**Kick-off: arc welding robot with a work positioner**

Contract fabricators with five to thirty staff weld steel frames in batches of ten to two hundred. They lose time turning the work by hand, and seams welded out of position need rework. They need a six-axis arc welding arm and a powered two-axis positioner that brings seams flat under the torch. We plan 40 sets a year.

Work and positioner:
- Work with its fixture: up to 500 kg, 1.5 x 0.8 m and 0.5 m high, with its centre of gravity up to 300 mm above the table and 80 mm off its centre. It must turn clear of the floor.
- Half a turn about either axis within 5 s.

Arm:
- 8 kg on an ISO 9409-1-40-4-M6 flange, with its centre of gravity 100 mm ahead and 100 mm to the side.
- The wrist centre reaches at least 1.6 m from the arm's first axis. The wire, held upright, must reach the middle of the table.
- The wire returns to within ±0.3 mm.

Both:
- 350 A at 60% duty. No weld current may pass through bearings or earth wires.
- Every axis holds its load when power fails.
- At most 6 m end to end. The customer's truck lifts 1.2 t.
- Spatter and grinding dust are everywhere.

The control cabinet (200 V three-phase servo supply), welding source, wire drum and booth are ordered separately. The booth's roof can carry a hook.

Our cost for the mechanics should stay below €60,000 a set.

We are steel fabricators and machinists. Our largest mill travels 2.5 m, and we have no machine for finishing gear teeth. Castings come from a jobbing foundry.

**Design reasoning**

## What 500 kg and a long torch ask for

The work's far corner lies √(750² + 400²) = 850 mm from the table's centre, so the tilt axis must stand high. On the table axis, turned level, the load is 500 × 9.81 × 0.08 = 392 N m. The arm's worst case is full stretch with 8 kg at the flange.

## Where to put the table, the arm and the hose

| Option | At the brief's limits | Result |
|---|---|---|
| Beam dropped below the tilt axis, two columns | Table 196 mm below the axis; load 500 × 9.81 × 0.104 = 0.51 kN m | chosen |
| Straight beam on the axis | Same deck puts the table 199 mm above it: 500 × 9.81 × 0.5 = 2.45 kN m | too much imbalance |
| Bracket from one column | 850 mm sweep puts 500 × 9.81 × 0.85 = 4.2 kN m of bending on the tilt bearing | heavier bearing and bracket |
| Arm on a 1,170 mm pedestal | Wire upright at the table's centre uses 1.25 m of the 1.64 m from shoulder to wrist | chosen |
| Arm on the floor | Same point uses 1.63 m | nothing left beyond the centre |
| Solid wrist, torch hose outside | Small reducers, ready-made hose; the hose limits wrist turns | chosen on cost |
| Hollow wrist | A 38 mm hose needs large bored reducers | loses on cost |

With the tilt axis 1,200 mm up, the work's corner sweeps √(850² + 304²) = 903 mm and clears the floor by 297 mm.

## A beam that fits our mill and the truck

The beam is 4,476 mm long, beyond our mill's travel. I split it into two halves of about 1.84 m and a centre housing, each milled after welding, then dowelled and bolted. The halves are 450 x 250 mm boxes with 8 mm walls.

The weakest section is the centre housing at its side windows. With dead weight the moment there is about 12 kN m; over a section modulus of 263 cm³ that gives 46 MPa in S235, which yields at 235 MPa. Half a turn reverses the stress, so the welds' fatigue life still has to be worked out for a range of 2 × 46 = 92 MPa.

Ten steel plates of 33 kg sit on the uprights, on average 732 mm above the axis: 330 × 0.732 = 242 kg m. By my mass list the empty beam is then about 90 kg m heavy on their side. The worst load adds 52 kg m, and 40 kg m sideways: √(142² + 40²) × 9.81 = 1.45 kN m. Without the plates, flat work would need about 2.5 kN m. They are bolted on once the beam is in place, so it is lifted at about 0.9 t.

## Eight drives

Needs use estimated link masses. For the shoulder: (30 × 0.38 + 41 × 0.76 + 13 × 1.2 + 4 × 1.64 + 8 × 1.87) × 9.81 = 780 N m.

| Axis | Needs, N m | Motor and reduction | Gives continuously, N m |
|---|---|---|---|
| Swivel | acceleration only | 1.6 kW, 126:1 | 760 |
| Shoulder | 780 | 2 kW, 141:1 | 1,070 |
| Elbow | 200 | 1 kW, 126:1 | 400 |
| Roll | 22 | 150 W, 96:1 | 36 |
| Bend | 22 | 100 W, 100:1 | 25 |
| Twist | 8 | 100 W, 50:1 | 12 |
| Tilt | 1,450 | 3.5 kW, 201:1 | 3,050 |
| Table | 392 | 1 kW, 126:1 | 480 |

The five large axes use bought cycloidal reducers whose own bearings carry the joint; the tail end of the beam runs in a flange bearing. The three wrist axes use strain wave units. Bearing moments still have to be checked against the suppliers' data.

Swivel and table each have the same hollow reducer and 24:84 spur pair, which keeps the number of different parts down and leaves the middle of the swivel free for cables. The pair's 0.2 mm of play becomes 0.2 / 84 / 36 × 2,400 = 0.16 mm at the wire at full stretch.

Motors 5 and 6 lie across the forearm and drive the wrist by toothed belts. Twist continues through mitre gears on the bend axis.

## A return path for 350 A

The table's web lies between two phenolic discs, and its bolts and dowels stand in phenolic bushes. Current leaves by a copper slip ring under the table. Two 36 mm brushes share it: 350 / 20.4 cm² = 17 A/cm². A 95 mm² cable runs along the beam to a second slip ring at the tail, so no weld cable twists with the tilt.

On the supply side, four 25 mm² cores in one sleeve cross the shoulder and elbow in free loops.

## Pieces at 40 sets a year

This volume pays for foundry patterns but not for metal moulds.

| Pieces | Material | Process and what it asks |
|---|---|---|
| Base, turret | cast iron | sand cast, milled; draft and cored rooms |
| Upper arm, elbow housing, forearm, wrist covers | aluminium A356 | sand cast, milled; 2.7 times lighter than iron, where the shoulder carries it |
| Pedestal, columns, beam, table | S235 | laser or plasma, folded, welded; joint faces milled afterwards |
| Shafts, trunnions, tool flange | C45 | turned |
| Six spur gears | 16MnCr5 | turned, hobbed, case-hardened; flanks finished by an outside gear shop |
| Wrist body, roll sleeve, tool adapter | aluminium 6061 | turned, milled |
| Base, hub, harness, rear and column covers, hose saddles | PA12 | laser-sintered, no tooling |
| Table insulators and bushes | phenolic laminate | turned |
| Slip rings | copper | laser, faced on both sides |

Motors, reducers, belts, mitre gears, brushes, torch, breakaway and feeder are bought.

## Cables through moving joints

The arm's harness rises through a 50 mm acetal-lined bore. Its wires lie loose and greased in a closed sleeve, so each can twist over ±170°. It crosses the shoulder and elbow in loops clamped on both sides, and ends at plug pairs behind the elbow's rear cover. The wrist can therefore be wired on the bench. Closed silicone-glass sleeves keep spatter off the exposed weld line. Wire conduit and gas lines hang from a spring balancer on the roof hook.

## Building and servicing it

1. Build turret, roll cartridge, elbow and forearm as units, then join them from the base outward.
2. Pull in the harness, mate the plugs and close the covers.
3. Level the drive column, bolt the beam to it and slide the tail column on; add table, then weights.
4. Set the zeros: seven axes by pins in reamed holes, the tilt by a machine level on the table.

With the torch hose and rear cover off, the forearm comes away after eight screws, four plugs and a cable tie. Each wrist belt is reached under one cover.

## Check against the brief

| Target | Verdict |
|---|---|
| 500 kg at the stated offsets | drive torque met on paper: tilt 1.45 of 3.05 kN m, table 392 of 480 N m; bearings and the fatigue life of the beam's welds to be checked |
| Work turns freely | met: 297 mm above the floor, 74 mm above the beam |
| Half turn in 5 s | tilt takes 180 / 45 = 4 s, leaving 1 s for ramps, and the table 180 / 120 = 1.5 s; to be tested loaded |
| 8 kg at the flange | drive torque met on paper, bend is tightest with 22 of 25 N m; bearings to be checked |
| ISO flange | met for bolt circle, recess, dowel and the standard's 50 mm rim; a 56 mm rim would keep off any tool that fits round it; the twist's zeroing gauge steps in 39 − 25 = 14 mm from the wrist to the rim |
| Wrist reach 1.6 m | met: 160 + 760 + 881 = 1,801 mm |
| Upright wire at table centre | met: 1.25 of 1.64 m |
| ±0.3 mm | to be tested |
| 350 A at 60% | to be tested for heating |
| No current in bearings or earth | separate insulated path; insulation to be tested |
| Hold without power | spring brake on every motor; to be tested |
| 6 m end to end | met: 5.42 m over the ground plates |
| 1.2 t lift | met by estimate: about 0.9 t |
| Spatter and dust | sleeves, seals and covers; to be tested. The arm harness's open runs between turret and feeder, with the loops at shoulder and elbow, have only braid or no cover so far and need the weld line's closed sleeve |
| €60,000 | not costed; served by the same reducer and gears in swivel and table, solid wrist and welded positioner |

Weak spots, of which I accept only the last; no arm is released before the two stops are put right:
- The shoulder's buffers stop an overrun only up to about half speed. After a faster, unbraked one the arm must be inspected. Full speed carries 2² = 4 times the energy, so longer buffers, and the lug and rib that they work between, have to be worked out for that; they will cost some of the shoulder's swing.
- The swivel's stop pin takes an estimated 550 J as it bends. A stretched arm at full speed carries about ½ × 120 × 3.4² = 690 J, and the motor's rotor, an estimated 0.0013 kg m² behind 126:1, another ½ × 0.0013 × 126² × 3.4² = 120 J. A buffer on either side of the base's stop lug must take at least the missing 810 − 550 = 260 J, with a margin for the estimates; it has to be sized within the shock the reducer bears, and will cost some of the swivel's range at each end.
- With the torch fitted, the controller stops the bend axis short of ±150° on the torch's side; the angle is set at creep speed on the first arm.

Both stops thus miss what a full-speed overrun asks, and their changes are not in the model yet: it still has the short shoulder buffers with their present lug and rib, and no buffers at the swivel's stop lug.

design.py (build123d, millimetres) builds the pieces and their assembly, and ends with product, the parts list, where each made piece names the folder of its shop programs. Its other words: bodies: what moves as one, the first standing still; joins: how the copies of a body hold; joints: a tree, each at 0 in the pose drawn; couples: gears, screws, belts and cables; cables: drawn only; order: each copy with the way it comes from, and how far; show: about six seconds of the product at work; stands: false if it is held, hung or bolted down; mounted: what a wall, door or bench holds; carries: the load of its use; yearly: how many are made in a year; spec: the ratings, loads, sizes and flows of such a product; drives: what moves each axis; tools: tool points with their payload; harnesses: wires and cables with their ends, holds and runs, cut to length. Part 1 of 6:

FILE: design.py
"""Six-axis arc welding arm on a pedestal, with a two-axis drop-centre positioner."""
import math
from bisect import bisect
from collections import namedtuple
from functools import cache, partial
from itertools import accumulate

from build123d import *


X, Y, Z = Vector(1, 0, 0), Vector(0, 1, 0), Vector(0, 0, 1)
HERE, CUT = Location(), Mode.SUBTRACT
RED, BLACK, GREY, GREEN = "#e5301c paint", "#1d1d1f paint", "#77787a paint", "#5fbf2a plastic"

# ---- Skeleton
PEDESTAL_H = 1170
SHOULDER_OUT, SHOULDER_H = 160, 420
UPPER_ARM, LEAN = 760, 43
ELBOW_RISE, FOREARM = 140, 870
TABLE_X, BEAM_Y, TILT_H = -1086, -1410, 1200
DRAFT = 2

# ---- Metric screws: pitch, clearance hole, cap head, counterbore, key, spanner
Thread = namedtuple("Thread", "pitch clear head bore key flats")
METRIC = {3: Thread(0.5, 3.4, 5.5, 6, 2.5, 5.5), 4: Thread(0.7, 4.5, 7, 8, 3, 7), 5: Thread(0.8, 5.5, 8.5, 10, 4, 8),
          6: Thread(1, 6.6, 10, 11, 5, 10), 8: Thread(1.25, 9, 13, 15, 6, 13), 10: Thread(1.5, 11, 16, 18, 8, 16),
          12: Thread(1.75, 13.5, 18, 20, 10, 18), 16: Thread(2, 17.5, 24, 26, 14, 24), 20: Thread(2.5, 22, 30, 33, 17, 30)}

# ---- Servo motors, each with a 24 V spring brake and an absolute encoder
Motor = namedtuple("Motor", "rating square flange stator brake encoder cap spigot pcd m shaft reach grams")
SWIVEL_MOTOR = Motor("1.6 kW, 7.6 N m, to 4500 rpm", 130, 12, 100, 38, 32, 84, 110, 145, 8, 22, 45, 8200)
SHOULDER_MOTOR = Motor("2 kW, 9.5 N m, to 5000 rpm", 130, 12, 125, 38, 32, 84, 110, 145, 8, 22, 45, 9800)
ELBOW_MOTOR = Motor("1 kW, 4 N m, to 4500 rpm", 90, 10, 100, 32, 28, 60, 80, 100, 6, 19, 40, 4600)
ROLL_MOTOR = Motor("150 W, 0.48 N m, to 6500 rpm", 40, 5, 58, 26, 18, 38, 30, 46, 4, 8, 25, 750)
WRIST_MOTOR = Motor("100 W, 0.32 N m, to 6500 rpm", 40, 6, 46, 26, 18, 38, 30, 46, 4, 8, 25, 620)
TILT_MOTOR = Motor("3.5 kW, 19 N m, to 3000 rpm", 176, 18, 150, 45, 32, 84, 114.3, 200, 12, 35, 60, 19000)
TABLE_MOTOR = Motor("1 kW, 4.8 N m, to 3000 rpm", 130, 12, 85, 38, 32, 84, 110, 145, 8, 22, 45, 6500)
Key = namedtuple("Key", "w h shaft hub start length")  # DIN 6885 A: depths in shaft and hub; start: from a motor's flange
KEYS = {8: Key(3, 3, 1.8, 1.4, 6, 16), 19: Key(6, 6, 3.5, 2.8, 12, 25), 22: Key(6, 6, 3.5, 2.8, 12, 25), 35: Key(10, 8, 5, 3.3, 12, 25)}  # 3 x 3 on 8 mm, as servo motors have it
WAVE_KEY, MITRE_KEY, PULLEY_KEY = (KEYS[8]._replace(start=z, length=10) for z in (-25, 12, 59))
HUB_SEAT = 7  # along a motor's shaft, from its flange

# ---- Cycloidal reducers with their own main bearings; back: from output face to motor flange
Cyclo = namedtuple("Cyclo", "rating ratio od body length front flange pcd n m out out_pcd out_n out_m sun bore back grams")
HOLLOW_CYCLO = Cyclo("hollow, 980 N m", 36, 250, 200, 72, 20, 24, 228, 12, 10, 176, 140, 9, 12, 90, 64, 120, 15500)
SHOULDER_CYCLO = Cyclo("1225 N m", 141, 222, 182, 80, 20, 24, 204, 12, 10, 150, 120, 12, 10, 38, 0, 106, 13900)
ELBOW_CYCLO = Cyclo("412 N m", 126, 159, 126, 66, 18, 20, 144, 12, 8, 104, 80, 9, 8, 32, 0, 88, 6300)
TILT_CYCLO = Cyclo("3724 N m", 201, 295, 245, 128, 30, 36, 272, 16, 12, 205, 170, 12, 16, 56, 0, 156, 44000)
CYCLO_PINS, ECCENTRIC, PILOT = 40, 1.2, 2
SEAT_PLAY = 0.1  # of spigots in large milled seats
SLOT_PLAY = 1  # of a locating slot, along the line between its two dowels

# ---- Strain wave units with crossed roller output, measured from the flange's front face
Wave = namedtuple("Wave", "rating ratio od body pcd out out_pcd out_m spigot shaft bore grams")
ROLL_WAVE = Wave("hollow unit 25, 51 N m", 50, 110, 86, 100, 60, 39, 4, 76, 32, 25, 1450)
WRIST_WAVE = Wave("shaft unit 17, 21 N m", 50, 78, 62, 71, 44, 33, 3, 50, 8, 0, 680)
BEND_WAVE = WRIST_WAVE._replace(rating="shaft unit 17, 29 N m", ratio=80)
WAVE_OUT, WAVE_BODY, WAVE_FLANGE, WAVE_BACK, WAVE_SHAFT = 22, 19, 8, 12, 28
WAVE_SHOULDER = WAVE_BACK + 1  # of the input shaft: it holds pulley or gear clear of the housing

# ---- Gears, belts and bearings (bore, outside, width)
MAIN_MODULE, MAIN_PINION, MAIN_WHEEL = 2, 24, 84
ROLL_MODULE, ROLL_PINION, ROLL_WHEEL = 1, 26, 50
MAIN_CENTRES = MAIN_MODULE * (MAIN_PINION + MAIN_WHEEL) / 2
ROLL_CENTRES = ROLL_MODULE * (ROLL_PINION + ROLL_WHEEL) / 2
BACKLASH = 0.05  # of the module, off each gear
MITRE_MODULE, MITRE_TEETH, MITRE_BACK, MITRE_SCREW = 1.25, 20, 24, 19.5
BELT_PITCH, BELT_W, BELT_LAND = 3, 6, 0.38  # HTD 3M
MOTOR_PULLEY, BEND_PULLEY, PULLEY_HUB, PULLEY_L, PULLEY_SCREW = 24, 30, 6, 15, 3.3
BEND_BELT, TWIST_BELT, BEND_CENTRES, TWIST_CENTRES = 486, 384, 202.5, 156
BEARINGS = {"688": (8, 16, 5), "6201": (12, 32, 10), "6806": (30, 42, 7), "6912": (60, 85, 13)}
LIGHT_PRESS = 0.012  # interference of a 688 in its seat
JOURNAL = 0.01  # and of a shaft in an inner ring
SLIDE, FLOAT = 0.02, 0.5  # play of a small spigot or a sliding outer ring in its H7 seat; room beside a floating ring

# ---- Pedestal and columns
GROUND_T, FOOT_Z, FOOT_T, SHELL_T, SHELL_R = 30, 50, 20, 8, 12
FOOT_TOP = FOOT_Z + FOOT_T
EDGE_BREAK = 0.4  # ground on the cut edges of plates and shells that a hand meets, before painting
FACING = 2  # stock on the joint faces of weldments, milled off after welding
PEDESTAL_W, PEDESTAL_TOP_T, PEDESTAL_BORE, PEDESTAL_STUDS = 330, 23, 150, (396, 396)
PEDESTAL_WINDOW, PEDESTAL_WINDOWS_Z = (200, 135), (148, 915)
COLUMN_W, COLUMN_D, COLUMN_H, COLUMN_STUDS = 300, 180, 1322, (280, 400)
PEDESTAL_ANCHORS, COLUMN_ANCHORS = ([(i * x, j * 120) for i in (-1, 1) for j in (-1, 1)] for x in (248, 205))
TAIL_GAP, TRUNNION_T, TAIL_BOLTS = 86, 16, 143
GUSSET_X, LID_PLUG = 66, (-45, -105)
TERMINAL_BOX, TERMINAL_DEPTH, TERMINAL_WALL = (-38, 38, -34, 82), 60, 3  # round the live end of the pedestal's weld socket
TERMINAL_SCREWS, TERMINAL_GLAND_Z = [(x, y) for x in (-31, 31) for y in (-27, 56)], 35

# ---- Base and turret, from the base face
BASE_W, BASE_FLANGE, BASE_BODY, BASE_H, BASE_BOLTS = 400, 26, 330, 200, 340
DECK_Z, DECK_T, BASE_WALL, BASE_DOWELS = 160, 20, 12, (-183, 183)
BOX_Y, BOX_Z, BOX_W, BOX_H, BOX_D, LID_T = 160, 112, 240, 144, 162, 8  # connector box, sawn from enclosure profile
BOX_SCREWS, BOX_PORT, BOX_BOSS = (BOX_W - 20, BOX_H - 20), 10, 18  # extruded screw ports, ISO 273 coarse for M8
BASE_WINDOW, BASE_WINDOW_Z = (120, 64), 78
BASE_PAD, BASE_COVER, BASE_COVER_H, BASE_COVER_SCREWS = (-186, -156, 40, 140), (80, 116), 36, (58, 94)
BOARD, BOARD_T, BOARD_HOLES, BOARD_X, BOARD_LIFT = (110, 80), 1.6, (100, 70), 50, 10
TURRET_R, TURRET_FLAT, SHOULDER_R = 190, 182, 125
TURRET_Z = DECK_Z + HOLLOW_CYCLO.front + HOLLOW_CYCLO.flange
GEAR_ROOM_D, GEAR_ROOM, PINION_ROOM_D, TUBE_SEAL = 186, 96, 60, (62, 80, 8)
TURRET_CROWN, BOOT_Z, BOOT_T, BOOT_SET, BOOT_RING_T = [(108, 268, 12), (0, 274)], 283, 3, 2.6, 2  # rubber boot over the cable bore
BOOT_SCREWS, BOOT_TRUNK, BOOT_WELD = [(22, 43), (22, -43), (-26, -43)], (-6, -12), (14, 6)
DOG_R, DOG_D, DOG_SEAT, DOG_L, BASE_LUG = 138, 22, 40, 42, (24, 16)  # stop pin of the swivel; width and height of its lug
STOP_R, STOP_LUG, LUG_END, STOP_ANGLES, BUFFER_D, BUFFER_Y = 145, 44, 51, (-1, 251), 40, 68  # the arm's cast lug meets a buffer at these angles
SHOULDER_ZERO, ELBOW_ZERO, ZERO_PIN = (137, 100), 71, 8  # zeroing pins: radius and angle; back and down from the elbow; diameter
ZERO_HOLES = [polar(175, angle) for angle in (45, 135, -45)]  # the same for the swivel, at 0 and a quarter turn each way
TURRET_WEB = [(-178, 220), (-262, 362), (-160, 425), (-70, 470, 20), (8, 415, 15), (8, 330, 4), (-45, 309, 4), (-48, 220)]
WEB_NEAR, WEB_FAR = -10, 42

# ---- Upper arm: x from shoulder to elbow, y backward, z away from the arm's middle plane
ARM_NEAR, ARM_MID, ARM_FAR, ARM_WALL, HUB_FLOOR = 90, 132, 176, 11, 114
ARM_ROWS = [(x, y0, y1, 93, 171, 4.5, ARM_MID) for x, y0, y1 in [
    (20, -92, 98), (80, -77, 110), (160, -54, 120), (300, -36, 123), (450, -30, 124), (600, -34, 116), (700, -55, 92), (750, -68, 72)]]
CORE_INSETS = (10, 0, 0, 0, 0, 10)  # at the core's rows: its two ends keep a full wall from the tapering front flank
HUBS = [(0, 108, 150), (UPPER_ARM, 82, 108)]  # place, radius, bolt pocket
HUB_RECESS, TOOLING_HOLES = 54, [(x, y) for x in (0, UPPER_ARM) for y in (-16, 16)]  # by which the casting is bolted to its fixture
CORE_HOLES, CORE_HOLE_D, PLUG_D, PLUG_Z = [(340, 46), (480, 48), (620, 42)], 46, 52, 95
ARM_STRIP, STRIP_Y, STRIP_W, ARM_CLIPS = (205, 565), 46, 72, (228, 542)  # harness seat on the far side
DUCT_L = 270
WELD_POST = (500, -6)  # of the weld line's clip, on the far side

# ---- Elbow housing: x backward, z up, from the elbow axis
HOUSING_FRONT, HOUSING_REAR, HOUSING_NEAR, HOUSING_WALL, CAP_Y = -205, 150, -66, 8, -70
HOUSING_FAR = ARM_NEAR + PILOT - ELBOW_CYCLO.front - ELBOW_CYCLO.flange
HOUSING = [(-200, 18, 20), (-82, -48, 30), (-45, -93, 60), (153, -84, 20), (153, 108, 20), (112, 169, 24), (-105, 231, 40), (-200, 200, 20)]
HOUSING_PANEL, PANEL_Y = [(-190, 80, 12), (-190, 26, 12), (-102, -26, 12), (-66, 80, 10)], 74
BARREL = [(84, 0), (88, -55, 200), (85, -95, 150), (73, -145, 100), (58, -182, 60), (36, -208)]  # radius, depth behind the front
BARREL_BOSSES = [(-115, -91), (-150, 91), (-182, 91)]  # plug and two cable posts: x, y of their faces
ELBOW_STOPS = [(-173, 45, -77), (-146, 102, 15)]  # faces of a cast horn, whose two buffers meet the upper arm's flanks: x, z, direction
HORN_FACE_W, HORN_HEEL, HORN_R, HORN_END, ELBOW_BUFFER_Y = 52, (-198, 115), 6, 142, 118
HORN_FOOT = {52: [(-194, 22, 10), (-86, -38, 10), (-86, 140, 10), (-194, 140, 10)],
             88: [(-192, 34, 6), (-135, 34, 6), (-135, 135, 6), (-192, 135, 6)]}  # sections toward the arm; it spreads a blow over the walls
SLOPE, SLOPE_Z, GLAND_X, GLAND_M = 16, 197.5, -15, 25
CAP_MOUTH, REAR_Z, REAR_WINDOW = 146, 14, (56, 130)
SLEEVE_D, SLEEVE_FLANGE, SLEEVE_L, ROLL_BEARINGS = 130, 10, 100, (-14, -63)
ROOT_D, ROOT_Z, ROOT_T, ROOT_PCD, ROOT_PILOT = 142, 23, 12, 130, (96, 3)
ROLL_CASE_L, ROLL_POCKET = 33, 6

# ---- Forearm and wrist: x backward from the wrist centre
FOREARM_END = FOREARM + HOUSING_FRONT - ROOT_Z
FOREARM_ROWS = [(x, -w, w, -h, h, n, 0) for x, w, h, n in [
    (-50, 62, 51, 6), (20, 62, 54, 6), (80, 62, 60, 6), (200, 62, 57, 6), (255, 60, 55, 5), (330, 48, 52, 2.6),
    (450, 50, 53, 2.2), (570, 53, 54, 2), (FOREARM_END - 6, 54, 54, 2)]]
FOREARM_ROOM = [(x, -w, w, -h, h, n, 0) for x, w, h, n in [
    (131, 38, 50, 5), (200, 38, 49, 5), (255, 38, 47, 4), (330, 39, 45, 2.6), (450, 43, 46, 2.2), (570, 45, 46, 2), (FOREARM_END + 4, 44, 44, 2)]]
FORK_Y, EAR_SEAT, EAR_Y, EAR_R, SLOT_Y, SLOT_END = 50, 44, 35, 44, 40.5, 124
PULLEY_Y = EAR_SEAT + WAVE_SHOULDER
MOTOR_WINDOW, PLATE_RECESS, PLATE_T = (134, 226, 28), (130, 230, 41), 4  # from, to, half height
COVER = [(-48, -47, 46), (85, -53, 300), (260, -49, 47), (260, 49, 47), (85, 53, 300), (-48, 47, 46)]
COVER_SCREWS = [(x, s * z) for x, z in [(50, 43), (112, 44), (244, 24)] for s in (1, -1)]
COVER_H, COVER_WALL, GASKET_T, GASKET_SET = 28, 4, 1, 0.85
TIE_PIN_X, TIE_PIN_Z = 300, -8
WRIST_D, WRIST_TOP, WRIST_L, WRIST_FLAT, WRIST_CHEEK = 78, 38, 88, 33, 50
FLANGE_T, FLANGE_PCD, TORCH_OUT, HOLDER_Z, HOLDER_T = 14, 40, 108, 116, 20
TORCH_DOWEL_D, TORCH_DOWELS = 5, [(60, -20), (60, 20)]  # from the torch's axis
TORCH_DOWEL_SEAT, HOLDER_SLOT_DEPTH = 10, 11  # the dowels are pressed into the torch, and slide into the holder

# ---- Positioner: x along the tilt axis, z up, from where the two axes cross
BEAM_W, BEAM_TOP, BEAM_DEPTH, BEAM_END, BEAM_T, END_T = 450, -270, 250, 2238, 8, 20
BEAM_BOTTOM, BEAM_INSIDE = BEAM_TOP - BEAM_DEPTH, BEAM_W - 2 * BEAM_T
UPRIGHT_W, UPRIGHT_TOP, GUSSET = 262, 645, 100
UPRIGHT_X = BEAM_END - UPRIGHT_W
CENTRE_END, JOINT_T, CENTRE_DECK_T, CENTRE_SIDE_T, BULGE, BULGE_END = 400, 20, 30, 12, 85, 335
BEAM_START = CENTRE_END + JOINT_T
DIAPHRAGMS = (950, 1500)
WEIGHT, WEIGHT_T, WEIGHTS, WEIGHT_BOLTS = (300, 560), 25, 5, (236, 504)
ADAPTER, ADAPTER_T, TILT_HOUSING_D, TILT_SPIGOT, DRIVE_PLATE_T = (420, 280), 30, 296, (240, 4), 20
DOWEL_D, BEAM_DOWELS, ADAPTER_DOWELS = 16, [(-132, -15), (132, -15)], [(-185, -50), (185, 50)]
TABLE, TABLE_T, SKIRT_H, SKIRT_T, SEAT_DEPTH = (780, 460), 33, 35, 8, 4
INSULATOR_D, INSULATOR_T, TABLE_ZERO = 190, 3, (-360, 50)  # under the table; place of its zeroing pin
GUARD_H, GUARD_T = 175, 2
TABLE_BORE, TABLE_WEB, CLAMP_RING_T, TABLE_DOWEL_D, TABLE_DOWEL_ANGLE = 58, 8, 6, 12, 40
BRUSH_R, BRUSH_D, BRUSH_HOLE, LINK_T = 187, 36, 52, 5  # two brushes, each 17 A/cm2 at 350 A
SLIP_RING, SLIP_RING_T, RING_SEAT, RING_SEAT_DEPTH = (284, 414), 8, (280, 418), 3  # inside and outside; the seat is milled into the table
TILT_RING, TILT_RING_PCD, TILT_BRUSH_R, STANDOFF_D, STANDOFF_H, STUD_ANGLE = (180, 304), 202, 132, 30, 35, 210  # a second slip ring, round the tail trunnion
FIXTURE, FIXTURE_T, FIXTURE_X = (470, 450), 15, 120
POSTS = [(-195, 160), (135, 160)]
FIXTURE_DOWEL_D, FIXTURE_DOWELS = 10, [(-215, -165), (215, 165)]  # what is exchanged comes back to its place on two dowels
LOCATOR_DOWEL_D, LOCATOR_DOWEL_HOLE, LOCATOR_DOWELS, RAIL_DOWELS, RAIL_PLACE = 5, 10, [(-19, -9), (19, 9)], [(-70, 0), (70, 0)], (-10, 40)
LOCATORS = [(-190, 60), (-185, -40), (-120, 95), (-110, -10), (-125, -120), (80, 70), (140, 20), (185, 80)]

# ---- Torch cleaner, harness
CLEANER_Y, CLEANER_Z, CLEANER_H, CLEANER_T = -100, 1020, 120, 8
HOSE_HOLE, CLEANER_INLET, CLEANER_PORTS = 20, (60, 60), [(185, -55), (215, -55), (392, -55), (200, -25)]  # ways of the air hoses and the lead
TRUNK_D, BUNDLE_D, TILT_BUNDLE_D, TABLE_BUNDLE_D = 22, 16, 13, 10.5
EARTH_WASHER_T, EARTH_GRIP, LUG_T, WELD_CABLE_D, WELD_LINE_D = 0.6, 1.6, 3, 15, 22
LINE_GLAND_M, SHOULDER_GLAND_AT, ELBOW_GLAND_X = 32, (110, 71), -225  # the weld line enters each of its loops along the joint's axis


# ================================================================ Frames
def frame(origin, z=Z, x=None):
    """A place whose z axis points the given way."""
    return Plane(origin, x_dir=x or (Y if abs(Vector(z).X) > 0.99 else X), z_dir=z).location


def polar(r, angle):
    return r * math.cos(math.radians(angle)), r * math.sin(math.radians(angle))


def circle_of(at, pcd, n, z=0, start=None):
    """n places on a pitch circle, half a step off the x axis unless a start is given."""
    first = 180 / n if start is None else start
    return [at * Pos(*polar(pcd / 2, first + 360 * k / n), z) for k in range(n)]


def corners_of(at, w, h, z=0):
    return [at * Pos(i * w / 2, j * h / 2, z) for i in (-1, 1) for j in (-1, 1)]


def spots(at, points, z=0):
    return [at * Pos(x, y, z) for x, y in points]


def point(at, x=0, y=0, z=0):
    return [round(v, 3) for v in (at * Pos(x, y, z)).position]


def way(at, x=0, y=0, z=1):
    return [round(v, 6) for v in ((at * Pos(x, y, z)).position - at.position).normalized()]


FLIP = Rot(180, 0, 0)
NEAR, FAR = frame((0, 0, 0), -Y), frame((0, 0, 0), Y)  # NEAR: sketch x, y lie along x, z
ALONG = frame((0, 0, 0), X)  # sketch x, y lie along y, z
BASE = Pos(0, 0, PEDESTAL_H)
BOX = BASE * frame((0, BOX_Y, BOX_Z), Y, -X)
SHOULDER_AXIS = Pos(-SHOULDER_OUT, 0, SHOULDER_H)
SHOULDER = BASE * SHOULDER_AXIS
ARM = SHOULDER * Rot(0, LEAN - 90, 0) * FAR
ELBOW = Pos((ARM * Pos(UPPER_ARM, 0, 0)).position)
ROLL_AXIS = frame((HOUSING_FRONT, 0, ELBOW_RISE), -X, (0, -1, -1))
SLOPE_FACE = Pos(0, 0, SLOPE_Z) * Rot(0, SLOPE, 0)
REAR_FACE = frame((HOUSING_REAR, -5, REAR_Z), X)
ROLL, TOP, REAR = ELBOW * ROLL_AXIS, ELBOW * SLOPE_FACE, ELBOW * REAR_FACE
FEEDER = ELBOW * Pos(70, 0, 392) * Rot(0, 6, 0)
WRIST = ELBOW * Pos(-FOREARM, 0, ELBOW_RISE)
BEND_SIDE, TWIST_SIDE, HAND = WRIST * FAR, WRIST * NEAR, WRIST * FLIP
BEAM = Pos(TABLE_X, BEAM_Y, TILT_H)
HALVES = [BEAM, BEAM * Rot(0, 0, 180)]

SWIVEL_GEAR = BASE * Pos(0, 0, DECK_Z) * FLIP
SHOULDER_GEAR = SHOULDER * FAR * Pos(0, 0, ARM_NEAR + PILOT)
ELBOW_GEAR = ELBOW * FAR * Pos(0, 0, ARM_NEAR + PILOT)
ROLL_GEAR = ROLL * Pos(0, 0, -SLEEVE_L)
BEND_GEAR = BEND_SIDE * Pos(0, 0, EAR_SEAT) * FLIP
TWIST_GEAR = HAND * Pos(0, 0, WRIST_L + WAVE_FLANGE)
TILT_GEAR = BEAM * frame((-BEAM_END - ADAPTER_T + PILOT, 0, 0), X)
TABLE_GEAR = BEAM * Pos(0, 0, BEAM_TOP - SEAT_DEPTH + HOLLOW_CYCLO.front + HOLLOW_CYCLO.flange)
FLANGE = TWIST_GEAR * Pos(0, 0, WAVE_OUT + FLANGE_T)
TORCH = FLANGE * Pos(-TORCH_OUT, 0, HOLDER_Z + HOLDER_T) * FLIP
TABLE_AT = TABLE_GEAR * Pos(0, 0, INSULATOR_T - PILOT)
TABLE_TOP = TABLE_AT * Pos(0, 0, TABLE_T)
JIG = TABLE_TOP * Pos(FIXTURE_X, 0, FIXTURE_T)
BRUSHES = [polar(BRUSH_R, angle) for angle in (165, 195)]
TILT_BRUSHES = [(y, -math.sqrt(TILT_BRUSH_R ** 2 - y ** 2)) for _, y in BRUSHES]  # as far apart, for the same link
COLUMNS = [Pos(TABLE_X + BEAM_END + TAIL_GAP + COLUMN_D / 2, BEAM_Y, 0),
           Pos(TILT_GEAR.position.X - TILT_CYCLO.back + TILT_SPIGOT[1] - DRIVE_PLATE_T - COLUMN_D / 2, BEAM_Y, 0) * Rot(0, 0, 180)]  # the left one


# ================================================================ Features, for use inside BuildPart
def outline(points):
    """A flat face through corners (x, y) or (x, y, radius)."""
    corners, edges, ends = [Vector(p[0], p[1]) for p in points], [], []
    for k, (p, c) in enumerate(zip(points, corners)):
        a, b = (corners[k - 1] - c).normalized(), (corners[(k + 1) % len(points)] - c).normalized()
        r, half = p[2] if len(p) > 2 else 0, math.radians(a.get_angle(b)) / 2
        ends.append([c + a * r / math.tan(half), c + (a + b).normalized() * (r / math.sin(half) - r), c + b * r / math.tan(half)] if r else [c])
    for before, corner in zip(ends[-1:] + ends, ends):
        if (corner[0] - before[-1]).length > 1e-6:
            edges.append(Edge.make_line(before[-1], corner[0]))
        if len(corner) > 1:
            edges.append(Edge.make_three_point_arc(*corner))
    return Face(Wire(edges))


def span(x0, x1, y0, y1, r=0):
    return [(x0, y0, r), (x1, y0, r), (x1, y1, r), (x0, y1, r)]


def oblong(w, h, r=0):
    return span(-w / 2, w / 2, -h / 2, h / 2, r)


def window(x0, x1, half, r):
    return span(x0, x1, -half, half, r)


def polygon(flats, n):
    return [polar(flats / 2 / math.cos(math.pi / n), (k + 0.5) * 360 / n) for k in range(n)]


def inset(points, d, closed=True):
    """The corners moved to their left by d: inward, if they run anticlockwise."""
    corners, moved = [Vector(p[0], p[1]) for p in points], []
    for k, (p, c) in enumerate(zip(points, corners)):
        a, b = (c - corners[k - 1]).normalized(), (corners[(k + 1) % len(points)] - c).normalized()
        if not closed:
            a, b = (b if k == 0 else a), (a if k == len(points) - 1 else b)
        to = c + Z.cross(a + b) * d / (1 + a.dot(b))
        moved.append((to.X, to.Y, max(p[2] - d * math.copysign(1, a.cross(b).Z), 1) if len(p) > 2 and p[2] else 0))
    return moved


def pad(points, z0, z1, at=HERE, mode=Mode.ADD):
    extrude(at * Pos(0, 0, z0) * outline(points), z1 - z0, dir=Plane(at).z_dir, mode=mode)


def disc(d, z0, z1, at=HERE, mode=Mode.ADD):
    """A round boss or hole at one place, or at each of a list of places that face one way."""
    places = at if isinstance(at, list) else [at]
    extrude([p * Pos(0, 0, z0) * Face(Wire.make_circle(d / 2)) for p in places], z1 - z0, dir=Plane(places[0]).z_dir, mode=mode)


def spin(profile, at=HERE, mode=Mode.ADD):
    """Revolves corners (radius, z) about the z axis of a place."""
    revolve(at * NEAR * outline(profile), Axis(at), mode=mode)


def stepped(outside, inside=(), edge=0.5, root=0):
    """A turned profile from lengths (diameter, from, to) in rising order; every outer corner has a lead-in chamfer. root: the radius of inner corners."""
    corners = [(d / 2, z) for d, *ends in outside for z in ends]
    corners += [(d / 2, z) for d, *ends in inside or [(0, outside[0][1], outside[-1][2])] for z in ends][::-1]
    profile = []
    for k, c in enumerate(map(Vector, corners)):
        a, b = c - Vector(corners[k - 1]), Vector(corners[(k + 1) % len(corners)]) - c
        broken = c.X > 0 and a.cross(b).Z > 0 and min(a.length, b.length) > 2 * edge
        radius = [root] if root and a.cross(b).Z < 0 else []
        profile += [(round(p.X, 4), round(p.Y, 4), *radius) for p in ([c - a.normalized() * edge, c + b.normalized() * edge] if broken else [c])]
    return profile


def tapered(points, z0, z1, edge=0, draft=DRAFT):
    """A cast pad that narrows from z0 to z1, where its edge is rounded."""
    top = inset(points, abs(z1 - z0) * math.tan(math.radians(draft)))
    solid = Solid.make_loft([Pos(0, 0, z) * outline(p).outer_wire() for p, z in ((points, z0), (top, z1))], True)
    return solid.fillet(edge, [e for e in solid.edges() if abs(e.center().Z - z1) < 1e-4]) if edge else solid


def cast_pad(points, z0, z1, edge=0, at=HERE, mode=Mode.ADD, draft=DRAFT):
    add(at * tapered(points, z0, z1, edge, draft), mode=mode)


Fold = namedtuple("Fold", "path t r z0 z1")  # sheet of thickness t to the left of a path, inside radius r


def fold(f):
    turns = [(Vector(b) - Vector(a)).cross(Vector(c) - Vector(b)).Z for a, b, c in zip(f.path, f.path[1:], f.path[2:])]
    right = [f.path[0], *((*p, f.r + f.t * (turn > 0)) for p, turn in zip(f.path[1:], turns)), f.path[-1]]
    pad(right + inset(right, f.t, closed=False)[::-1], f.z0, f.z1)


def cut_teeth(module, teeth, z0, z1):
    """Involute gaps of 20 degrees round a blank; a tooth stands on the x axis."""
    pitch, angle = module * teeth / 2, math.radians(20)
    base, root, tip = pitch * math.cos(angle), pitch - 1.25 * module, pitch + 1.1 * module
    involute = lambda a: math.tan(a) - a
    half = lambda r: math.degrees((math.pi / 2 + BACKLASH) / teeth + involute(math.acos(min(base / r, 1))) - involute(angle))
    low = max(base, root)
    flanks = [[Vector(polar(r, s * half(r))) for r in (low, pitch, tip)] for s in (1, -1)]
    feet = [Vector(polar(root, s * half(root))) for s in (1, -1)]
    edges = [Edge.make_three_point_arc(*f) for f in flanks] + [Edge.make_line(flanks[0][-1], flanks[1][-1]), Edge.make_line(*feet)]
    edges += [Edge.make_line(foot, f[0]) for foot, f in zip(feet, flanks) if root < base]
    gap = Face(Wire(edges))
    extrude([Pos(0, 0, z0) * Rot(0, 0, (k + 0.5) * 360 / teeth) * gap for k in range(teeth)], z1 - z0, dir=Z, mode=CUT)


# ================================================================ Screw holes, from the list of screws
ScrewHole = namedtuple("ScrewHole", "at m tapped depth sink")  # at: the mouth or the head's seat, z out of the metal


def holes_of(name):
    """The screw holes of a piece, in its own coordinates."""
    places, found = PARTS[name].places, []
    for s in SCREWS:
        if name == s.into or name in s.through:
            for seat in s.seats:
                if min(places, key=lambda p: (p.position - seat.position).length) is not places[0]:
                    continue
                at = places[0].inverse() * seat
                if name == s.into:
                    found.append(ScrewHole(at * Pos(0, 0, -s.grip), s.m, True, s.tap or math.ceil(s.length - s.grip + 2 * METRIC[s.m].pitch), 0))
                else:
                    found.append(ScrewHole(at, s.m, False, s.grip, s.sink))
    return found


def drill(name, only=None):
    """Clearance holes, counterbores and tapped holes; the tap drill goes three pitches past the thread."""
    cutters = []
    for h in (h for h in holes_of(name) if only in (None, h.m)):
        t = METRIC[h.m]
        core, end = (h.m - t.pitch) / 2, h.depth + 3 * t.pitch
        if h.tapped:
            profile = [(0, 0.5), (h.m / 2, 0.5), (h.m / 2, -h.depth), (core, -h.depth), (core, -end), (0, -end - 0.6 * core)]
        else:
            head = [(0, h.sink), (t.bore / 2, h.sink), (t.bore / 2, 0)] if h.sink else [(0, 0)]
            profile = [*head, (t.clear / 2, 0), (t.clear / 2, -h.depth), (0, -h.depth)]
        cutters.append(h.at * Solid.revolve(NEAR * outline(profile), 360, Axis.Z))
    if cutters:
        add(cutters, mode=CUT)


def pin_hole(d, depth, at):
    """A reamed blind hole with its drill's point; at is the mouth."""
    spin([(0, 1), (d / 2, 1), (d / 2, -depth), (0, -depth - 0.3 * d)], at, CUT)


def dowel_slot(d):
    """The seat of a second dowel: its flanks stop the turn, and its length takes up the scatter of the dowels' distance."""
    return oblong(d + SLIDE + SLOT_PLAY, d + SLIDE, (d + SLIDE) / 2)


def in_line(first, second):
    """The second place, with its x axis pointing away from the first."""
    return frame(second.position, way(second), second.position - first.position)


def radial(z, r=0):
    """Where a set screw stands in a hub: on its -y side."""
    return frame((0, -r, z), -Y)


# ================================================================ Sculpted bodies
def cross_section(x, y0, y1, z0, z1, n, mid, slope, side):
    """The outline across X at x: y0 to y1 wide at height mid, z0 to z1 high. n: 2 an ellipse, 3 full, 6 nearly square; (above, below) if they differ. Both halves lean in from mid by slope, the draft."""
    y, half, edges = (y0 + y1) / 2, (y1 - y0) / 2, []
    for high, power in zip((z1 - mid, z0 - mid), n if isinstance(n, tuple) else (n, n)):
        if abs(high) < 1e-6:
            edges.append(Edge.make_line((x, y1, mid), (x, y0, mid)))
            continue
        lean = min(slope * abs(high), 0.6 * half)
        turns = [k * math.pi / 400 for k in range(401)]
        rise = [abs(math.sin(t)) ** (2 / power) if 0 < k < 400 else 0 for k, t in enumerate(turns)]
        fine = [Vector(x, y + (half - lean * r) * math.copysign(abs(math.cos(t)) ** (2 / power), math.cos(t)), mid + high * r) for t, r in zip(turns, rise)]
        run = [0, *accumulate((b - a).length for a, b in zip(fine, fine[1:]))]
        spots = [(bisect(run, s := run[-1] * k / 12) - 1, s) for k in range(1, 12)]
        points = [fine[0], *(fine[i] + (fine[i + 1] - fine[i]) * ((s - run[i]) / (run[i + 1] - run[i])) for i, s in spots), fine[-1]]
        ways = [Vector(0, -lean, way * high).normalized() * (run[-1] / 12) for way in (1, -1)]
        edges.append(Edge.make_spline(points, ways, parameters=list(range(13)), scale=False))
    return Wire([edges[side < 0], Edge.make_line((x, y0, mid), (x, y1, mid))] if side else edges)


def rounded(s, depth, how):
    """Rows that close the end s over depth: a "dome", a barrel about "y" or "z" (which narrows at its tip, for draft), or "flat" with an edge of that radius."""
    x, y0, y1, z0, z1, n, mid = s
    y, out = (y0 + y1) / 2, []
    for f in (0.12, 0.2, 0.3, 0.4, 0.5, 0.6, 0.7, 0.8, 0.87, 0.93, 0.97, 0.99, 1):
        fy, fz = {"dome": (f, f), "y": (1, f), "z": (f, 1 - (1 - f) ** 4 * 1.3), "flat": (1, 1)}[how]
        edge = abs(depth) * (1 - f) * (how == "flat")
        out.append((x + depth * (1 - math.sqrt(1 - f * f)), y + (y0 - y) * fy + edge, y + (y1 - y) * fy - edge, mid + (z0 - mid) * fz + edge, mid + (z1 - mid) * fz - edge, n, mid))
    return out


def even(rows):
    """Rows at even steps, on curves that pass through the given ones and never overshoot them: a loft through uneven sections bulges."""
    flat = [(*r[:5], *(r[5] if isinstance(r[5], tuple) else (r[5], r[5])), r[6]) for r in rows]
    steps = [math.hypot(b[0] - a[0], max(abs(v - u) for u, v in zip(a[1:5], b[1:5]))) for a, b in zip(flat, flat[1:])]
    rates = [[(v - u) / h for u, v in zip(a, b)] for a, b, h in zip(flat, flat[1:], steps)]
    slopes = [rates[0], *([2 * p * q / (p + q) if p * q > 0 else 0 for p, q in zip(a, b)] for a, b in zip(rates, rates[1:])), rates[-1]]
    out, count = [], min(max(round(sum(steps) / 15), 20), 40)
    for i in range(count):
        s, k = i * sum(steps) / (count - 1), 0
        while k < len(steps) - 1 and s > steps[k]:
            s, k = s - steps[k], k + 1
        t, h = s / steps[k], steps[k]
        r = [(1 + 2 * t) * (1 - t) ** 2 * a + t * (1 - t) ** 2 * h * p + t * t * (3 - 2 * t) * b + t * t * (t - 1) * h * q for a, b, p, q in zip(flat[k], flat[k + 1], slopes[k], slopes[k + 1])]
        out.append((*r[:5], (r[5], r[6]), r[7]))
    return out


def laid(rows, wall, start, end, past):
    rows = [(*r[:5], r[5] if len(r) > 5 else 2.5, r[6] if len(r) > 6 else (r[3] + r[4]) / 2) for r in rows]
    if wall:
        slope = lambda k, i: (rows[min(k + 1, len(rows) - 1)][i] - rows[max(k - 1, 0)][i]) / (rows[min(k + 1, len(rows) - 1)][0] - rows[max(k - 1, 0)][0])
        rows = [(r[0], *(r[i] + wall * math.hypot(1, slope(k, i)) * (1 if i % 2 else -1) for i in range(1, 5)), *r[5:]) for k, r in enumerate(rows)]
    for way, how in ((1, start), (-1, end)):
        first, rest = (rows[0], rows[1:]) if way > 0 else (rows[-1], rows[-2::-1])
        first = (first[0] + way * (wall if how else -past * bool(wall)), *first[1:])
        rows = ((rounded(first, way * max(how[0] - wall, 1), how[1]) if how else [first]) + rest)[::way]
    return even(rows)


def body(rows, wall=0.0, start=None, end=None, side=0, past=1.0, draft=1.5, at=Plane.XY):
    """A smooth solid along X through rows (x, y0, y1, z0, z1, n, mid); n and mid may be left off; mid = z0 (a flat bottom) is for solid bodies with square or dome ends only.
    start, end: (depth, "dome", "y", "z" or "flat") closes that end inside the first or last x, round or with an edge radius, and the next row lies further in than depth; None cuts it square and leaves it open.
    With wall: the room inside, which runs past an open end. side: 1 or -1 gives only what lies above or below mid; a room then reaches 1 past it, so that a half shell is the one less the other. at: where X, Y and Z lie."""
    rows = [(*r[:6], r[6] - side * bool(wall)) for r in laid(rows, wall, start, end, past)]
    near = [(rows[max(k - 1, 0)], rows[min(k + 1, len(rows) - 1)]) for k in range(len(rows))]
    steep = [min(math.hypot(1, max(abs(b[1] - a[1]), abs(b[2] - a[2])) / (b[0] - a[0])), 4) for a, b in near]
    return Solid.make_loft([at * cross_section(*r, math.tan(math.radians(draft)) * s, side) for r, s in zip(rows, steep)])


# ================================================================ Base
BASE_ROOM = oblong(BASE_BODY - 2 * BASE_WALL, BASE_BODY - 2 * BASE_WALL, 30)


@cache
def base_skin():
    with BuildPart() as skin:
        cast_pad(oblong(BASE_W, BASE_W, 40), 0, BASE_FLANGE, 4)
        cast_pad(oblong(BASE_BODY, BASE_BODY, 40), BASE_FLANGE - 1, BASE_H, 6, draft=1.2)
        foot = [e for e in skin.edges() if abs(e.center().Z - BASE_FLANGE) < 0.01 and max(abs(e.center().X), abs(e.center().Y)) < BASE_BODY / 2 + 1]
        fillet(foot, 5)
        spin([(0, DECK_Z), (152, DECK_Z, 4), (153.5, BASE_H + 1), (0, BASE_H + 1)], mode=CUT)  # well of the reducer
        cast_pad(window(DOG_R - 13, 157, BASE_LUG[0] / 2, 3), DECK_Z - 1, DECK_Z + BASE_LUG[1], 2, draft=1.5)  # stop lug
        cast_pad(span(*BASE_PAD, 8), BASE_FLANGE - 1, 165, 5)  # raised pad
    return skin.part


def make_base():
    with BuildPart() as base:
        add(base_skin())
        cast_pad(BASE_ROOM, 0, DECK_Z - DECK_T, 8, mode=CUT)
        disc(HOLLOW_CYCLO.out + 20, DECK_Z, DECK_Z + PILOT)
        disc(HOLLOW_CYCLO.out + SEAT_PLAY, DECK_Z, DECK_Z + PILOT, mode=CUT)
        disc(HOLLOW_CYCLO.bore, DECK_Z - DECK_T, DECK_Z, mode=CUT)
        pad(oblong(BOX_W + 4, BOX_H + 4, 14), 0, 10, frame((0, BOX_Y, BOX_Z), Y), CUT)
        pad(oblong(*BASE_WINDOW, 14), -16, 0, frame((0, BOX_Y, BASE_WINDOW_Z), Y), CUT)
        disc(12, 0, BASE_FLANGE, [Pos(x, 0) for x in BASE_DOWELS], CUT)
        pin_hole(ZERO_PIN, 12, Pos(*ZERO_HOLES[0], BASE_H))
        drill("Base")
    return base.part


def make_base_cover():
    with BuildPart() as cover:
        cast_pad(oblong(*BASE_COVER, 12), 0, BASE_COVER_H, 6)
        cast_pad(inset(oblong(*BASE_COVER, 12), 3), 0, BASE_COVER_H - 3, 3, mode=CUT)
        disc(15, 0, BASE_COVER_H - 2.5, corners_of(HERE, *BASE_COVER_SCREWS))
        drill("Base cover")
    return cover.part


def make_connector_box():
    with BuildPart() as box:
        pad(oblong(BOX_W, BOX_H, 12), 0, BOX_D)
        pad(oblong(BOX_W - 8, BOX_H - 8, 8), 0, BOX_D, mode=CUT)
        disc(BOX_BOSS, 0, BOX_D, corners_of(HERE, *BOX_SCREWS))
        disc(BOX_PORT, 0, BOX_D, corners_of(HERE, *BOX_SCREWS), CUT)
    return box.part


SOCKETS, POWER_HOLE, SOCKET_HOLE, SOCKET_BACK, WELD_SOCKET_BACK = [(-78, 0), (-30, -28)], (35, 108), 36, 16, 36  # power and signal


def make_connector_plate():
    with BuildPart() as plate:
        pad(oblong(BOX_W, BOX_H, 12), 0, LID_T)
        pad(oblong(*POWER_HOLE, 3), 0, LID_T, Pos(*SOCKETS[0]), CUT)
        disc(SOCKET_HOLE, 0, LID_T, Pos(*SOCKETS[1]), CUT)
        drill("Connector plate")
    return plate.part


CELL_AT, CELL_PEG = Pos(-26, -26), 2.64  # plus pin and pegs of the AA holder
CELL_PEGS = [(2.75, 5.995), (49.23, -5.995)]


def make_battery_board():
    with BuildPart() as board:
        pad(oblong(*BOARD), 0, BOARD_T)
        disc(3.2, 0, BOARD_T, corners_of(HERE, *BOARD_HOLES), CUT)
        disc(CELL_PEG, 0, BOARD_T, spots(CELL_AT, CELL_PEGS), CUT)
    return board.part


# ================================================================ Spur stage of swivel and table
# All spur gears are case-hardened to 60 HRC and ground where they fit: the flanks bear 1300 MPa and see 730, or 1240 in an emergency stop.
# A gear shop finishes the flanks to ISO 1328 grade 6, for which there is no machine here
CENTRE_GEAR_W, PINION_L, PINION_W, PINION_HUB = 16, 40, 20, 38
TUBE_COLLAR, TUBE_BORE, TUBE_L = (76, 3), 56, 116
CABLE_TUBE = stepped([(TUBE_COLLAR[0] - 0.1, 0, TUBE_COLLAR[1]), (TUBE_SEAL[0], TUBE_COLLAR[1], TUBE_L)], [(TUBE_BORE, 0, TUBE_L)])
SWIVEL_LINER = [(TUBE_BORE / 2 + 0.04, -24, 1.4), (TUBE_BORE / 2 + 0.04, TUBE_L), (30.5, TUBE_L), (30.5, TUBE_L + 5, 1), (25, TUBE_L + 5, 4), (25, -24, 1.4)]


def centre_gear_blank(stock=0):
    """stock: what the lathe leaves for the grinder."""
    return stepped([(MAIN_MODULE * (MAIN_WHEEL + 2), 0, CENTRE_GEAR_W)], [(HOLLOW_CYCLO.sun - 2 * stock, 0, PILOT - stock), (HOLLOW_CYCLO.bore, PILOT - stock, CENTRE_GEAR_W)])


def motor_pinion_blank(stock=0):
    return stepped([(PINION_HUB, 0, PINION_L - PINION_W), (MAIN_MODULE * (MAIN_PINION + 2), PINION_L - PINION_W, PINION_L)], [(SWIVEL_MOTOR.shaft - 2 * stock, 0, PINION_L)], root=1)


def keyway(shaft, z0, z1, key=None):
    key = key or KEYS[shaft]
    pad(span(0, shaft / 2 + key.hub, -key.w / 2, key.w / 2), z0, z1, mode=CUT)


def key_outline(key):
    return oblong(key.w, key.length, key.w / 2)


def key_floor(shaft, key):
    """The middle of a key's seat, on the +x side of its shaft."""
    return Pos(shaft / 2 - key.shaft, 0, key.start + key.length / 2) * ALONG


def key_seat(shaft, key):
    pad(key_outline(key), 0, key.h, key_floor(shaft, key), CUT)


def make_centre_gear():
    with BuildPart() as gear:
        spin(centre_gear_blank())
        cut_teeth(MAIN_MODULE, MAIN_WHEEL, 0, CENTRE_GEAR_W)
        drill("Swivel centre gear")
    return gear.part


def make_motor_pinion():
    with BuildPart() as pinion:
        spin(motor_pinion_blank())
        cut_teeth(MAIN_MODULE, MAIN_PINION, PINION_L - PINION_W, PINION_L)
        keyway(SWIVEL_MOTOR.shaft, 0, PINION_L)
        disc(6, 0, PINION_HUB / 2, radial(HUB_SEAT), CUT)
    return pinion.part


def make_cable_tube():
    with BuildPart() as tube:
        spin(CABLE_TUBE)
    return tube.part


def make_swivel_liner():
    with BuildPart() as liner:
        spin(SWIVEL_LINER)
    return liner.part


# ================================================================ Turret
SHOULDER_SEAT = ARM_NEAR + PILOT - SHOULDER_CYCLO.front - SHOULDER_CYCLO.flange
SHOULDER_FLOOR = ARM_NEAR + PILOT - SHOULDER_CYCLO.length - 2
SHOULDER_MOTOR_Y = ARM_NEAR + PILOT - SHOULDER_CYCLO.back
SWIVEL_MOTOR_Z = DECK_Z + HOLLOW_CYCLO.back
TURRET_RIM = TURRET_Z + 30
RIB_DRAFT, RIB_BACK = 1.2, STOP_LUG / 2 + BUFFER_D - 1  # the rib that carries both buffers
RIB_ENDS = [Rot(0, 0, angle) * Pos(STOP_R, -side * RIB_BACK) * Rot(side * (-90 - RIB_DRAFT), 0, 0) for angle, side in zip(STOP_ANGLES, (1, -1))]
BUFFER_SEATS = [NEAR * end * Pos(0, side * BUFFER_Y) for end, side in zip(RIB_ENDS, (1, -1))]
STOP_RIB = [*(point(RIB_ENDS[0], x)[:2] for x in (23, -39)), (78, -107, 90), *(point(RIB_ENDS[1], x)[:2] for x in (-39, 36)), (106, -188), (113, -109), (165, -88)]
SKIRT = {5: [(-172, 212, 3), (-60, 212, 3), (-60, 258, 3), (-205, 305, 30), (-238, 323, 3)],
         160: [(-92, 216, 2), (-66, 216, 2), (-66, 228, 2), (-82, 232, 6), (-99, 239, 2)]}


@cache
def turret_skin():
    with BuildPart() as skin:
        spin([(0, TURRET_Z), (TURRET_R, TURRET_Z), (TURRET_R, TURRET_RIM, 5), (126, 243, 12), (108, 268, 12), (0, 274)])
        spin([(0, SHOULDER_MOTOR_Y), (SHOULDER_R - 1, SHOULDER_MOTOR_Y, 10), (SHOULDER_R, 0), (SHOULDER_R - 2, SHOULDER_SEAT, 6), (0, SHOULDER_SEAT)], SHOULDER_AXIS * FAR)
        seat = span(MAIN_CENTRES - 68, MAIN_CENTRES + 68, 215, SWIVEL_MOTOR_Z + 4, 6)
        for web, side in ((-WEB_NEAR, 66), (-WEB_FAR, -66)):
            cast_pad(TURRET_WEB[::-1], 0, web, 0, NEAR)
            cast_pad(seat, 0, side, 2, NEAR, draft=1.2)
        loft([NEAR * Pos(0, 0, z) * outline(points) for z, points in SKIRT.items()], ruled=True)
        cast_pad(STOP_RIB, 0, 2 - ARM_NEAR, 0, SHOULDER_AXIS * NEAR, draft=RIB_DRAFT)
        cast_pad([(-129, 260, 6), (-68, 272, 6), (-68, 310, 6), (-119, 289, 6)], -ARM_NEAR, -14, 0, NEAR, CUT, RIB_DRAFT)  # cores out the rib
        for web in (-WEB_NEAR, -WEB_FAR):
            cast_pad(window(110, SHOULDER_ZERO[0] + 13, 13, 12), 0, web, 0, SHOULDER_AXIS * NEAR * Rot(0, 0, SHOULDER_ZERO[1]))
    return skin.part


def gear_room(at):
    """Chamber of the spur stage, seal seat and motor seat, in the frame of the hollow reducer"""
    r, motor = HOLLOW_CYCLO, at * Pos(MAIN_CENTRES, 0, -HOLLOW_CYCLO.back)
    disc(GEAR_ROOM_D, -GEAR_ROOM, -r.length, at, CUT)
    disc(TUBE_SEAL[1], -GEAR_ROOM - TUBE_SEAL[2], -GEAR_ROOM, at, CUT)
    disc(TUBE_SEAL[0] + 4, -r.back, -GEAR_ROOM, at, CUT)
    disc(SWIVEL_MOTOR.spigot, 0, HUB_SEAT, motor, CUT)
    disc(PINION_ROOM_D, 0, r.back - r.length + 1, motor, CUT)

def make_turret():
    with BuildPart() as turret:
        add(turret_skin())
        pad(oblong(140, 140), 0, 10, Pos(MAIN_CENTRES, 0, SWIVEL_MOTOR_Z), CUT)
        disc(HOLLOW_CYCLO.body + SEAT_PLAY, TURRET_Z, DECK_Z + HOLLOW_CYCLO.length + 1, mode=CUT)
        gear_room(Pos(0, 0, DECK_Z) * FLIP)
        disc(SHOULDER_CYCLO.body + SLIDE, SHOULDER_FLOOR, SHOULDER_SEAT, SHOULDER_AXIS * FAR, CUT)  # middle of H7: it centres the reducer on the motor's pinion
        disc(SHOULDER_MOTOR.spigot, SHOULDER_MOTOR_Y, SHOULDER_FLOOR, SHOULDER_AXIS * FAR, CUT)
        for side in (Y, -Y):  # flats for the lug plate and the harness plate
            pad(oblong(130, 60), 0, 10, frame(side * TURRET_FLAT + Z * (TURRET_Z + 15), side), CUT)
        disc(ZERO_PIN, TURRET_Z, TURRET_Z + 50, spots(HERE, ZERO_HOLES), CUT)
        disc(ZERO_PIN, -WEB_FAR, -WEB_NEAR, SHOULDER_AXIS * NEAR * Pos(*polar(*SHOULDER_ZERO)), CUT)
        pin_hole(DOG_D, DOG_SEAT + 2, Pos(-DOG_R, 0, TURRET_Z) * FLIP)
        drill("Turret")
    return turret.part


BRACKET_T = 6


def make_lug_plate():
    with BuildPart() as plate:
        pad([(-48, 3, 3), (160, 3, 3), (160, 26, 3), (62, 26, 6), (62, 150, 6), (160, 150, 3), (160, 176, 6), (84, 180, 10),
             (70, 222, 22), (26, 222, 22), (-8, 160, 60), (-48, 105, 70)], 0, BRACKET_T)
        disc(20, 0, BRACKET_T, Pos(50, 196), CUT)  # eye to tie up the weld cable
        drill("Lug plate")
    return plate.part


def make_harness_plate():
    x, z = SHOULDER_GLAND_AT
    corners = [(-45, 3, 6), (70, 3, 30), (x + 26, z - 22, 26), (x + 26, z + 26, 25), (x - 18, z + 26, 20), (x - 44, 80, 20), (-45, 80, 6)]
    return plate("Harness plate", corners, BRACKET_T, [(LINE_GLAND_M + 0.5, x, z)])


BOOT = span(-38, 37, -52, 52, 14)


def make_boot_seat():  # bedded on the turret's crown
    with BuildPart() as seat:
        pad(BOOT, TURRET_CROWN[0][1], BOOT_Z)
        spin([(0, TURRET_Z), (TURRET_CROWN[0][0], TURRET_Z), *TURRET_CROWN], mode=CUT)
        disc(TUBE_SEAL[0] + 2, TURRET_Z, BOOT_Z, mode=CUT)
        disc(METRIC[4].clear, TURRET_Z, BOOT_Z, spots(HERE, BOOT_SCREWS), CUT)
    return seat.part


def make_swivel_boot():  # shuts the bore and keeps trunk and weld cable apart; both can turn in it
    return plate("Swivel boot", BOOT, BOOT_T, [(TRUNK_D + 0.5, *BOOT_TRUNK), (WELD_CABLE_D + 2, *BOOT_WELD)])


def make_boot_ring():
    return plate("Boot ring", BOOT, BOOT_RING_T, [(TUBE_SEAL[0] + 2, 0, 0)])


# ================================================================ Upper arm
@cache
def upper_arm_skin():
    with BuildPart() as skin:
        add(body(ARM_ROWS))
        for x, r, _ in HUBS:
            spin([(0, ARM_NEAR), (r - 2, ARM_NEAR, 6), (r, ARM_MID), (r - 2, ARM_FAR, 8), (0, ARM_FAR)], Pos(x, 0) * Rot(0, 0, 0 if x else 180))
            spin([(0, ARM_NEAR), (HUB_RECESS / 2, ARM_NEAR), (HUB_RECESS / 2 - 1, ARM_NEAR + 8, 2), (0, ARM_NEAR + 8)], Pos(x, 0), CUT)
        cast_pad(span(*ARM_STRIP, STRIP_Y - STRIP_W / 2, STRIP_Y + STRIP_W / 2, 14), ARM_FAR - 12, ARM_FAR, 2, draft=5)
        spin([(0, ARM_FAR - 20), (15, ARM_FAR - 20), (13, ARM_FAR, 2), (0, ARM_FAR)], Pos(*WELD_POST))
        cast_pad(oblong(STOP_LUG + 2, STOP_LUG + 2, 5), ARM_NEAR + 10, LUG_END, 3, Pos(STOP_R, 0))  # stop lug
        for side in (1, -1):
            cast_pad(window(96, 128, 28, 8), ARM_MID, ARM_MID + side * 38, 3, Rot(0, 0, -111))  # lug on the hub's rim
    return skin.part


@cache
def upper_arm_room():
    with BuildPart() as room:
        rows = [(x, front + back_by, *rest) for (x, front, *rest), back_by in zip(ARM_ROWS[1:-1], CORE_INSETS)]
        add(body(rows, ARM_WALL, start=(24, "flat"), end=(24, "flat")))
        cast_pad(oblong(26, 300), ARM_NEAR, ARM_MID - 4, 4, Pos(STOP_R, 0), CUT, 5)  # rib under the stop lug
    return room.part


# In an overrun the swivel's pin bends at 22 to 31 kN, within the reducer's shock rating, takes up 550 J in 40 degrees, and is renewed
STOP_PIN = stepped([(DOG_D + 0.04, -DOG_SEAT, DOG_L)], edge=1)
HUB_RING_T = 5


def make_stop_pin():
    with BuildPart() as pin:
        spin(STOP_PIN)
    return pin.part


def hub_ring(name, r):
    """Spreads the load of the carrier screws' heads over the casting."""
    with BuildPart() as washer:
        disc(r.out_pcd + 2 * r.out_m + 2, 0, HUB_RING_T)
        disc(r.out_pcd - 2 * r.out_m - 2, 0, HUB_RING_T, mode=CUT)
        drill(name)
    return washer.part


def make_shoulder_hub_ring():
    return hub_ring("Shoulder hub ring", SHOULDER_CYCLO)


def make_elbow_hub_ring():
    return hub_ring("Elbow hub ring", ELBOW_CYCLO)


def bolt_pocket(d):
    return [(0, HUB_FLOOR + 2), (d / 2 - 2, HUB_FLOOR + 2, 3), (d / 2 + 1, ARM_FAR + 1), (0, ARM_FAR + 1)]


SMALL_HOLES, SMALL_HOLE_D = [(212, 24), (246, 88)], 14
ARM_ZERO = Pos(UPPER_ARM - ELBOW_ZERO, ELBOW_ZERO)  # in line with the housing's hole when the forearm stands square
LUG_ZERO = Pos(SHOULDER_ZERO[0], 0, LUG_END) * FLIP


def make_upper_arm():
    with BuildPart() as arm:
        add(upper_arm_skin())
        add(upper_arm_room(), mode=CUT)
        for (x, _, pocket), reducer in zip(HUBS, (SHOULDER_CYCLO, ELBOW_CYCLO)):
            spin(bolt_pocket(pocket), Pos(x, 0), CUT)
            spin(span(HUB_RECESS / 2, pocket / 2 - 3, HUB_FLOOR, HUB_FLOOR + 6), Pos(x, 0), CUT)
            disc(reducer.out + SEAT_PLAY, ARM_NEAR, ARM_NEAR + PILOT, Pos(x, 0), CUT)
        disc(CORE_HOLE_D, ARM_NEAR, ARM_MID - 12, spots(HERE, CORE_HOLES), CUT)
        disc(PLUG_D + 2, ARM_NEAR, PLUG_Z, spots(HERE, CORE_HOLES), CUT)
        disc(SMALL_HOLE_D, ARM_NEAR, ARM_NEAR + 20, spots(HERE, SMALL_HOLES), CUT)
        disc(8, ARM_NEAR, ARM_MID, spots(HERE, TOOLING_HOLES), CUT)
        disc(ZERO_PIN, ARM_NEAR, ARM_FAR, ARM_ZERO, CUT)
        pin_hole(ZERO_PIN, 12, LUG_ZERO)
        drill("Upper arm")
    return arm.part


def hub_cover(name, pocket):
    with BuildPart() as cover:
        r = pocket / 2
        spin([(r - 2, 0), (r + 16, 0), (r + 16, 3, 1), (r + 2, 3), (r - 10, 6, 20), (0, 6), (0, 3), (r - 12, 3)])
        drill(name)
    return cover.part


def make_shoulder_hub_cover():
    return hub_cover("Shoulder hub cover", HUBS[0][2])


def make_elbow_hub_cover():
    return hub_cover("Elbow hub cover", HUBS[1][2])


def make_harness_cover():
    with BuildPart() as cover:
        pad([(-30, 0), (-15, 0), (-13, 26, 9), (13, 26, 9), (15, 0), (30, 0), (30, 3), (18, 3), (16, 29, 12), (-16, 29, 12), (-18, 3), (-30, 3)], -DUCT_L / 2, DUCT_L / 2, ALONG)
        drill("Harness cover")
    return cover.part
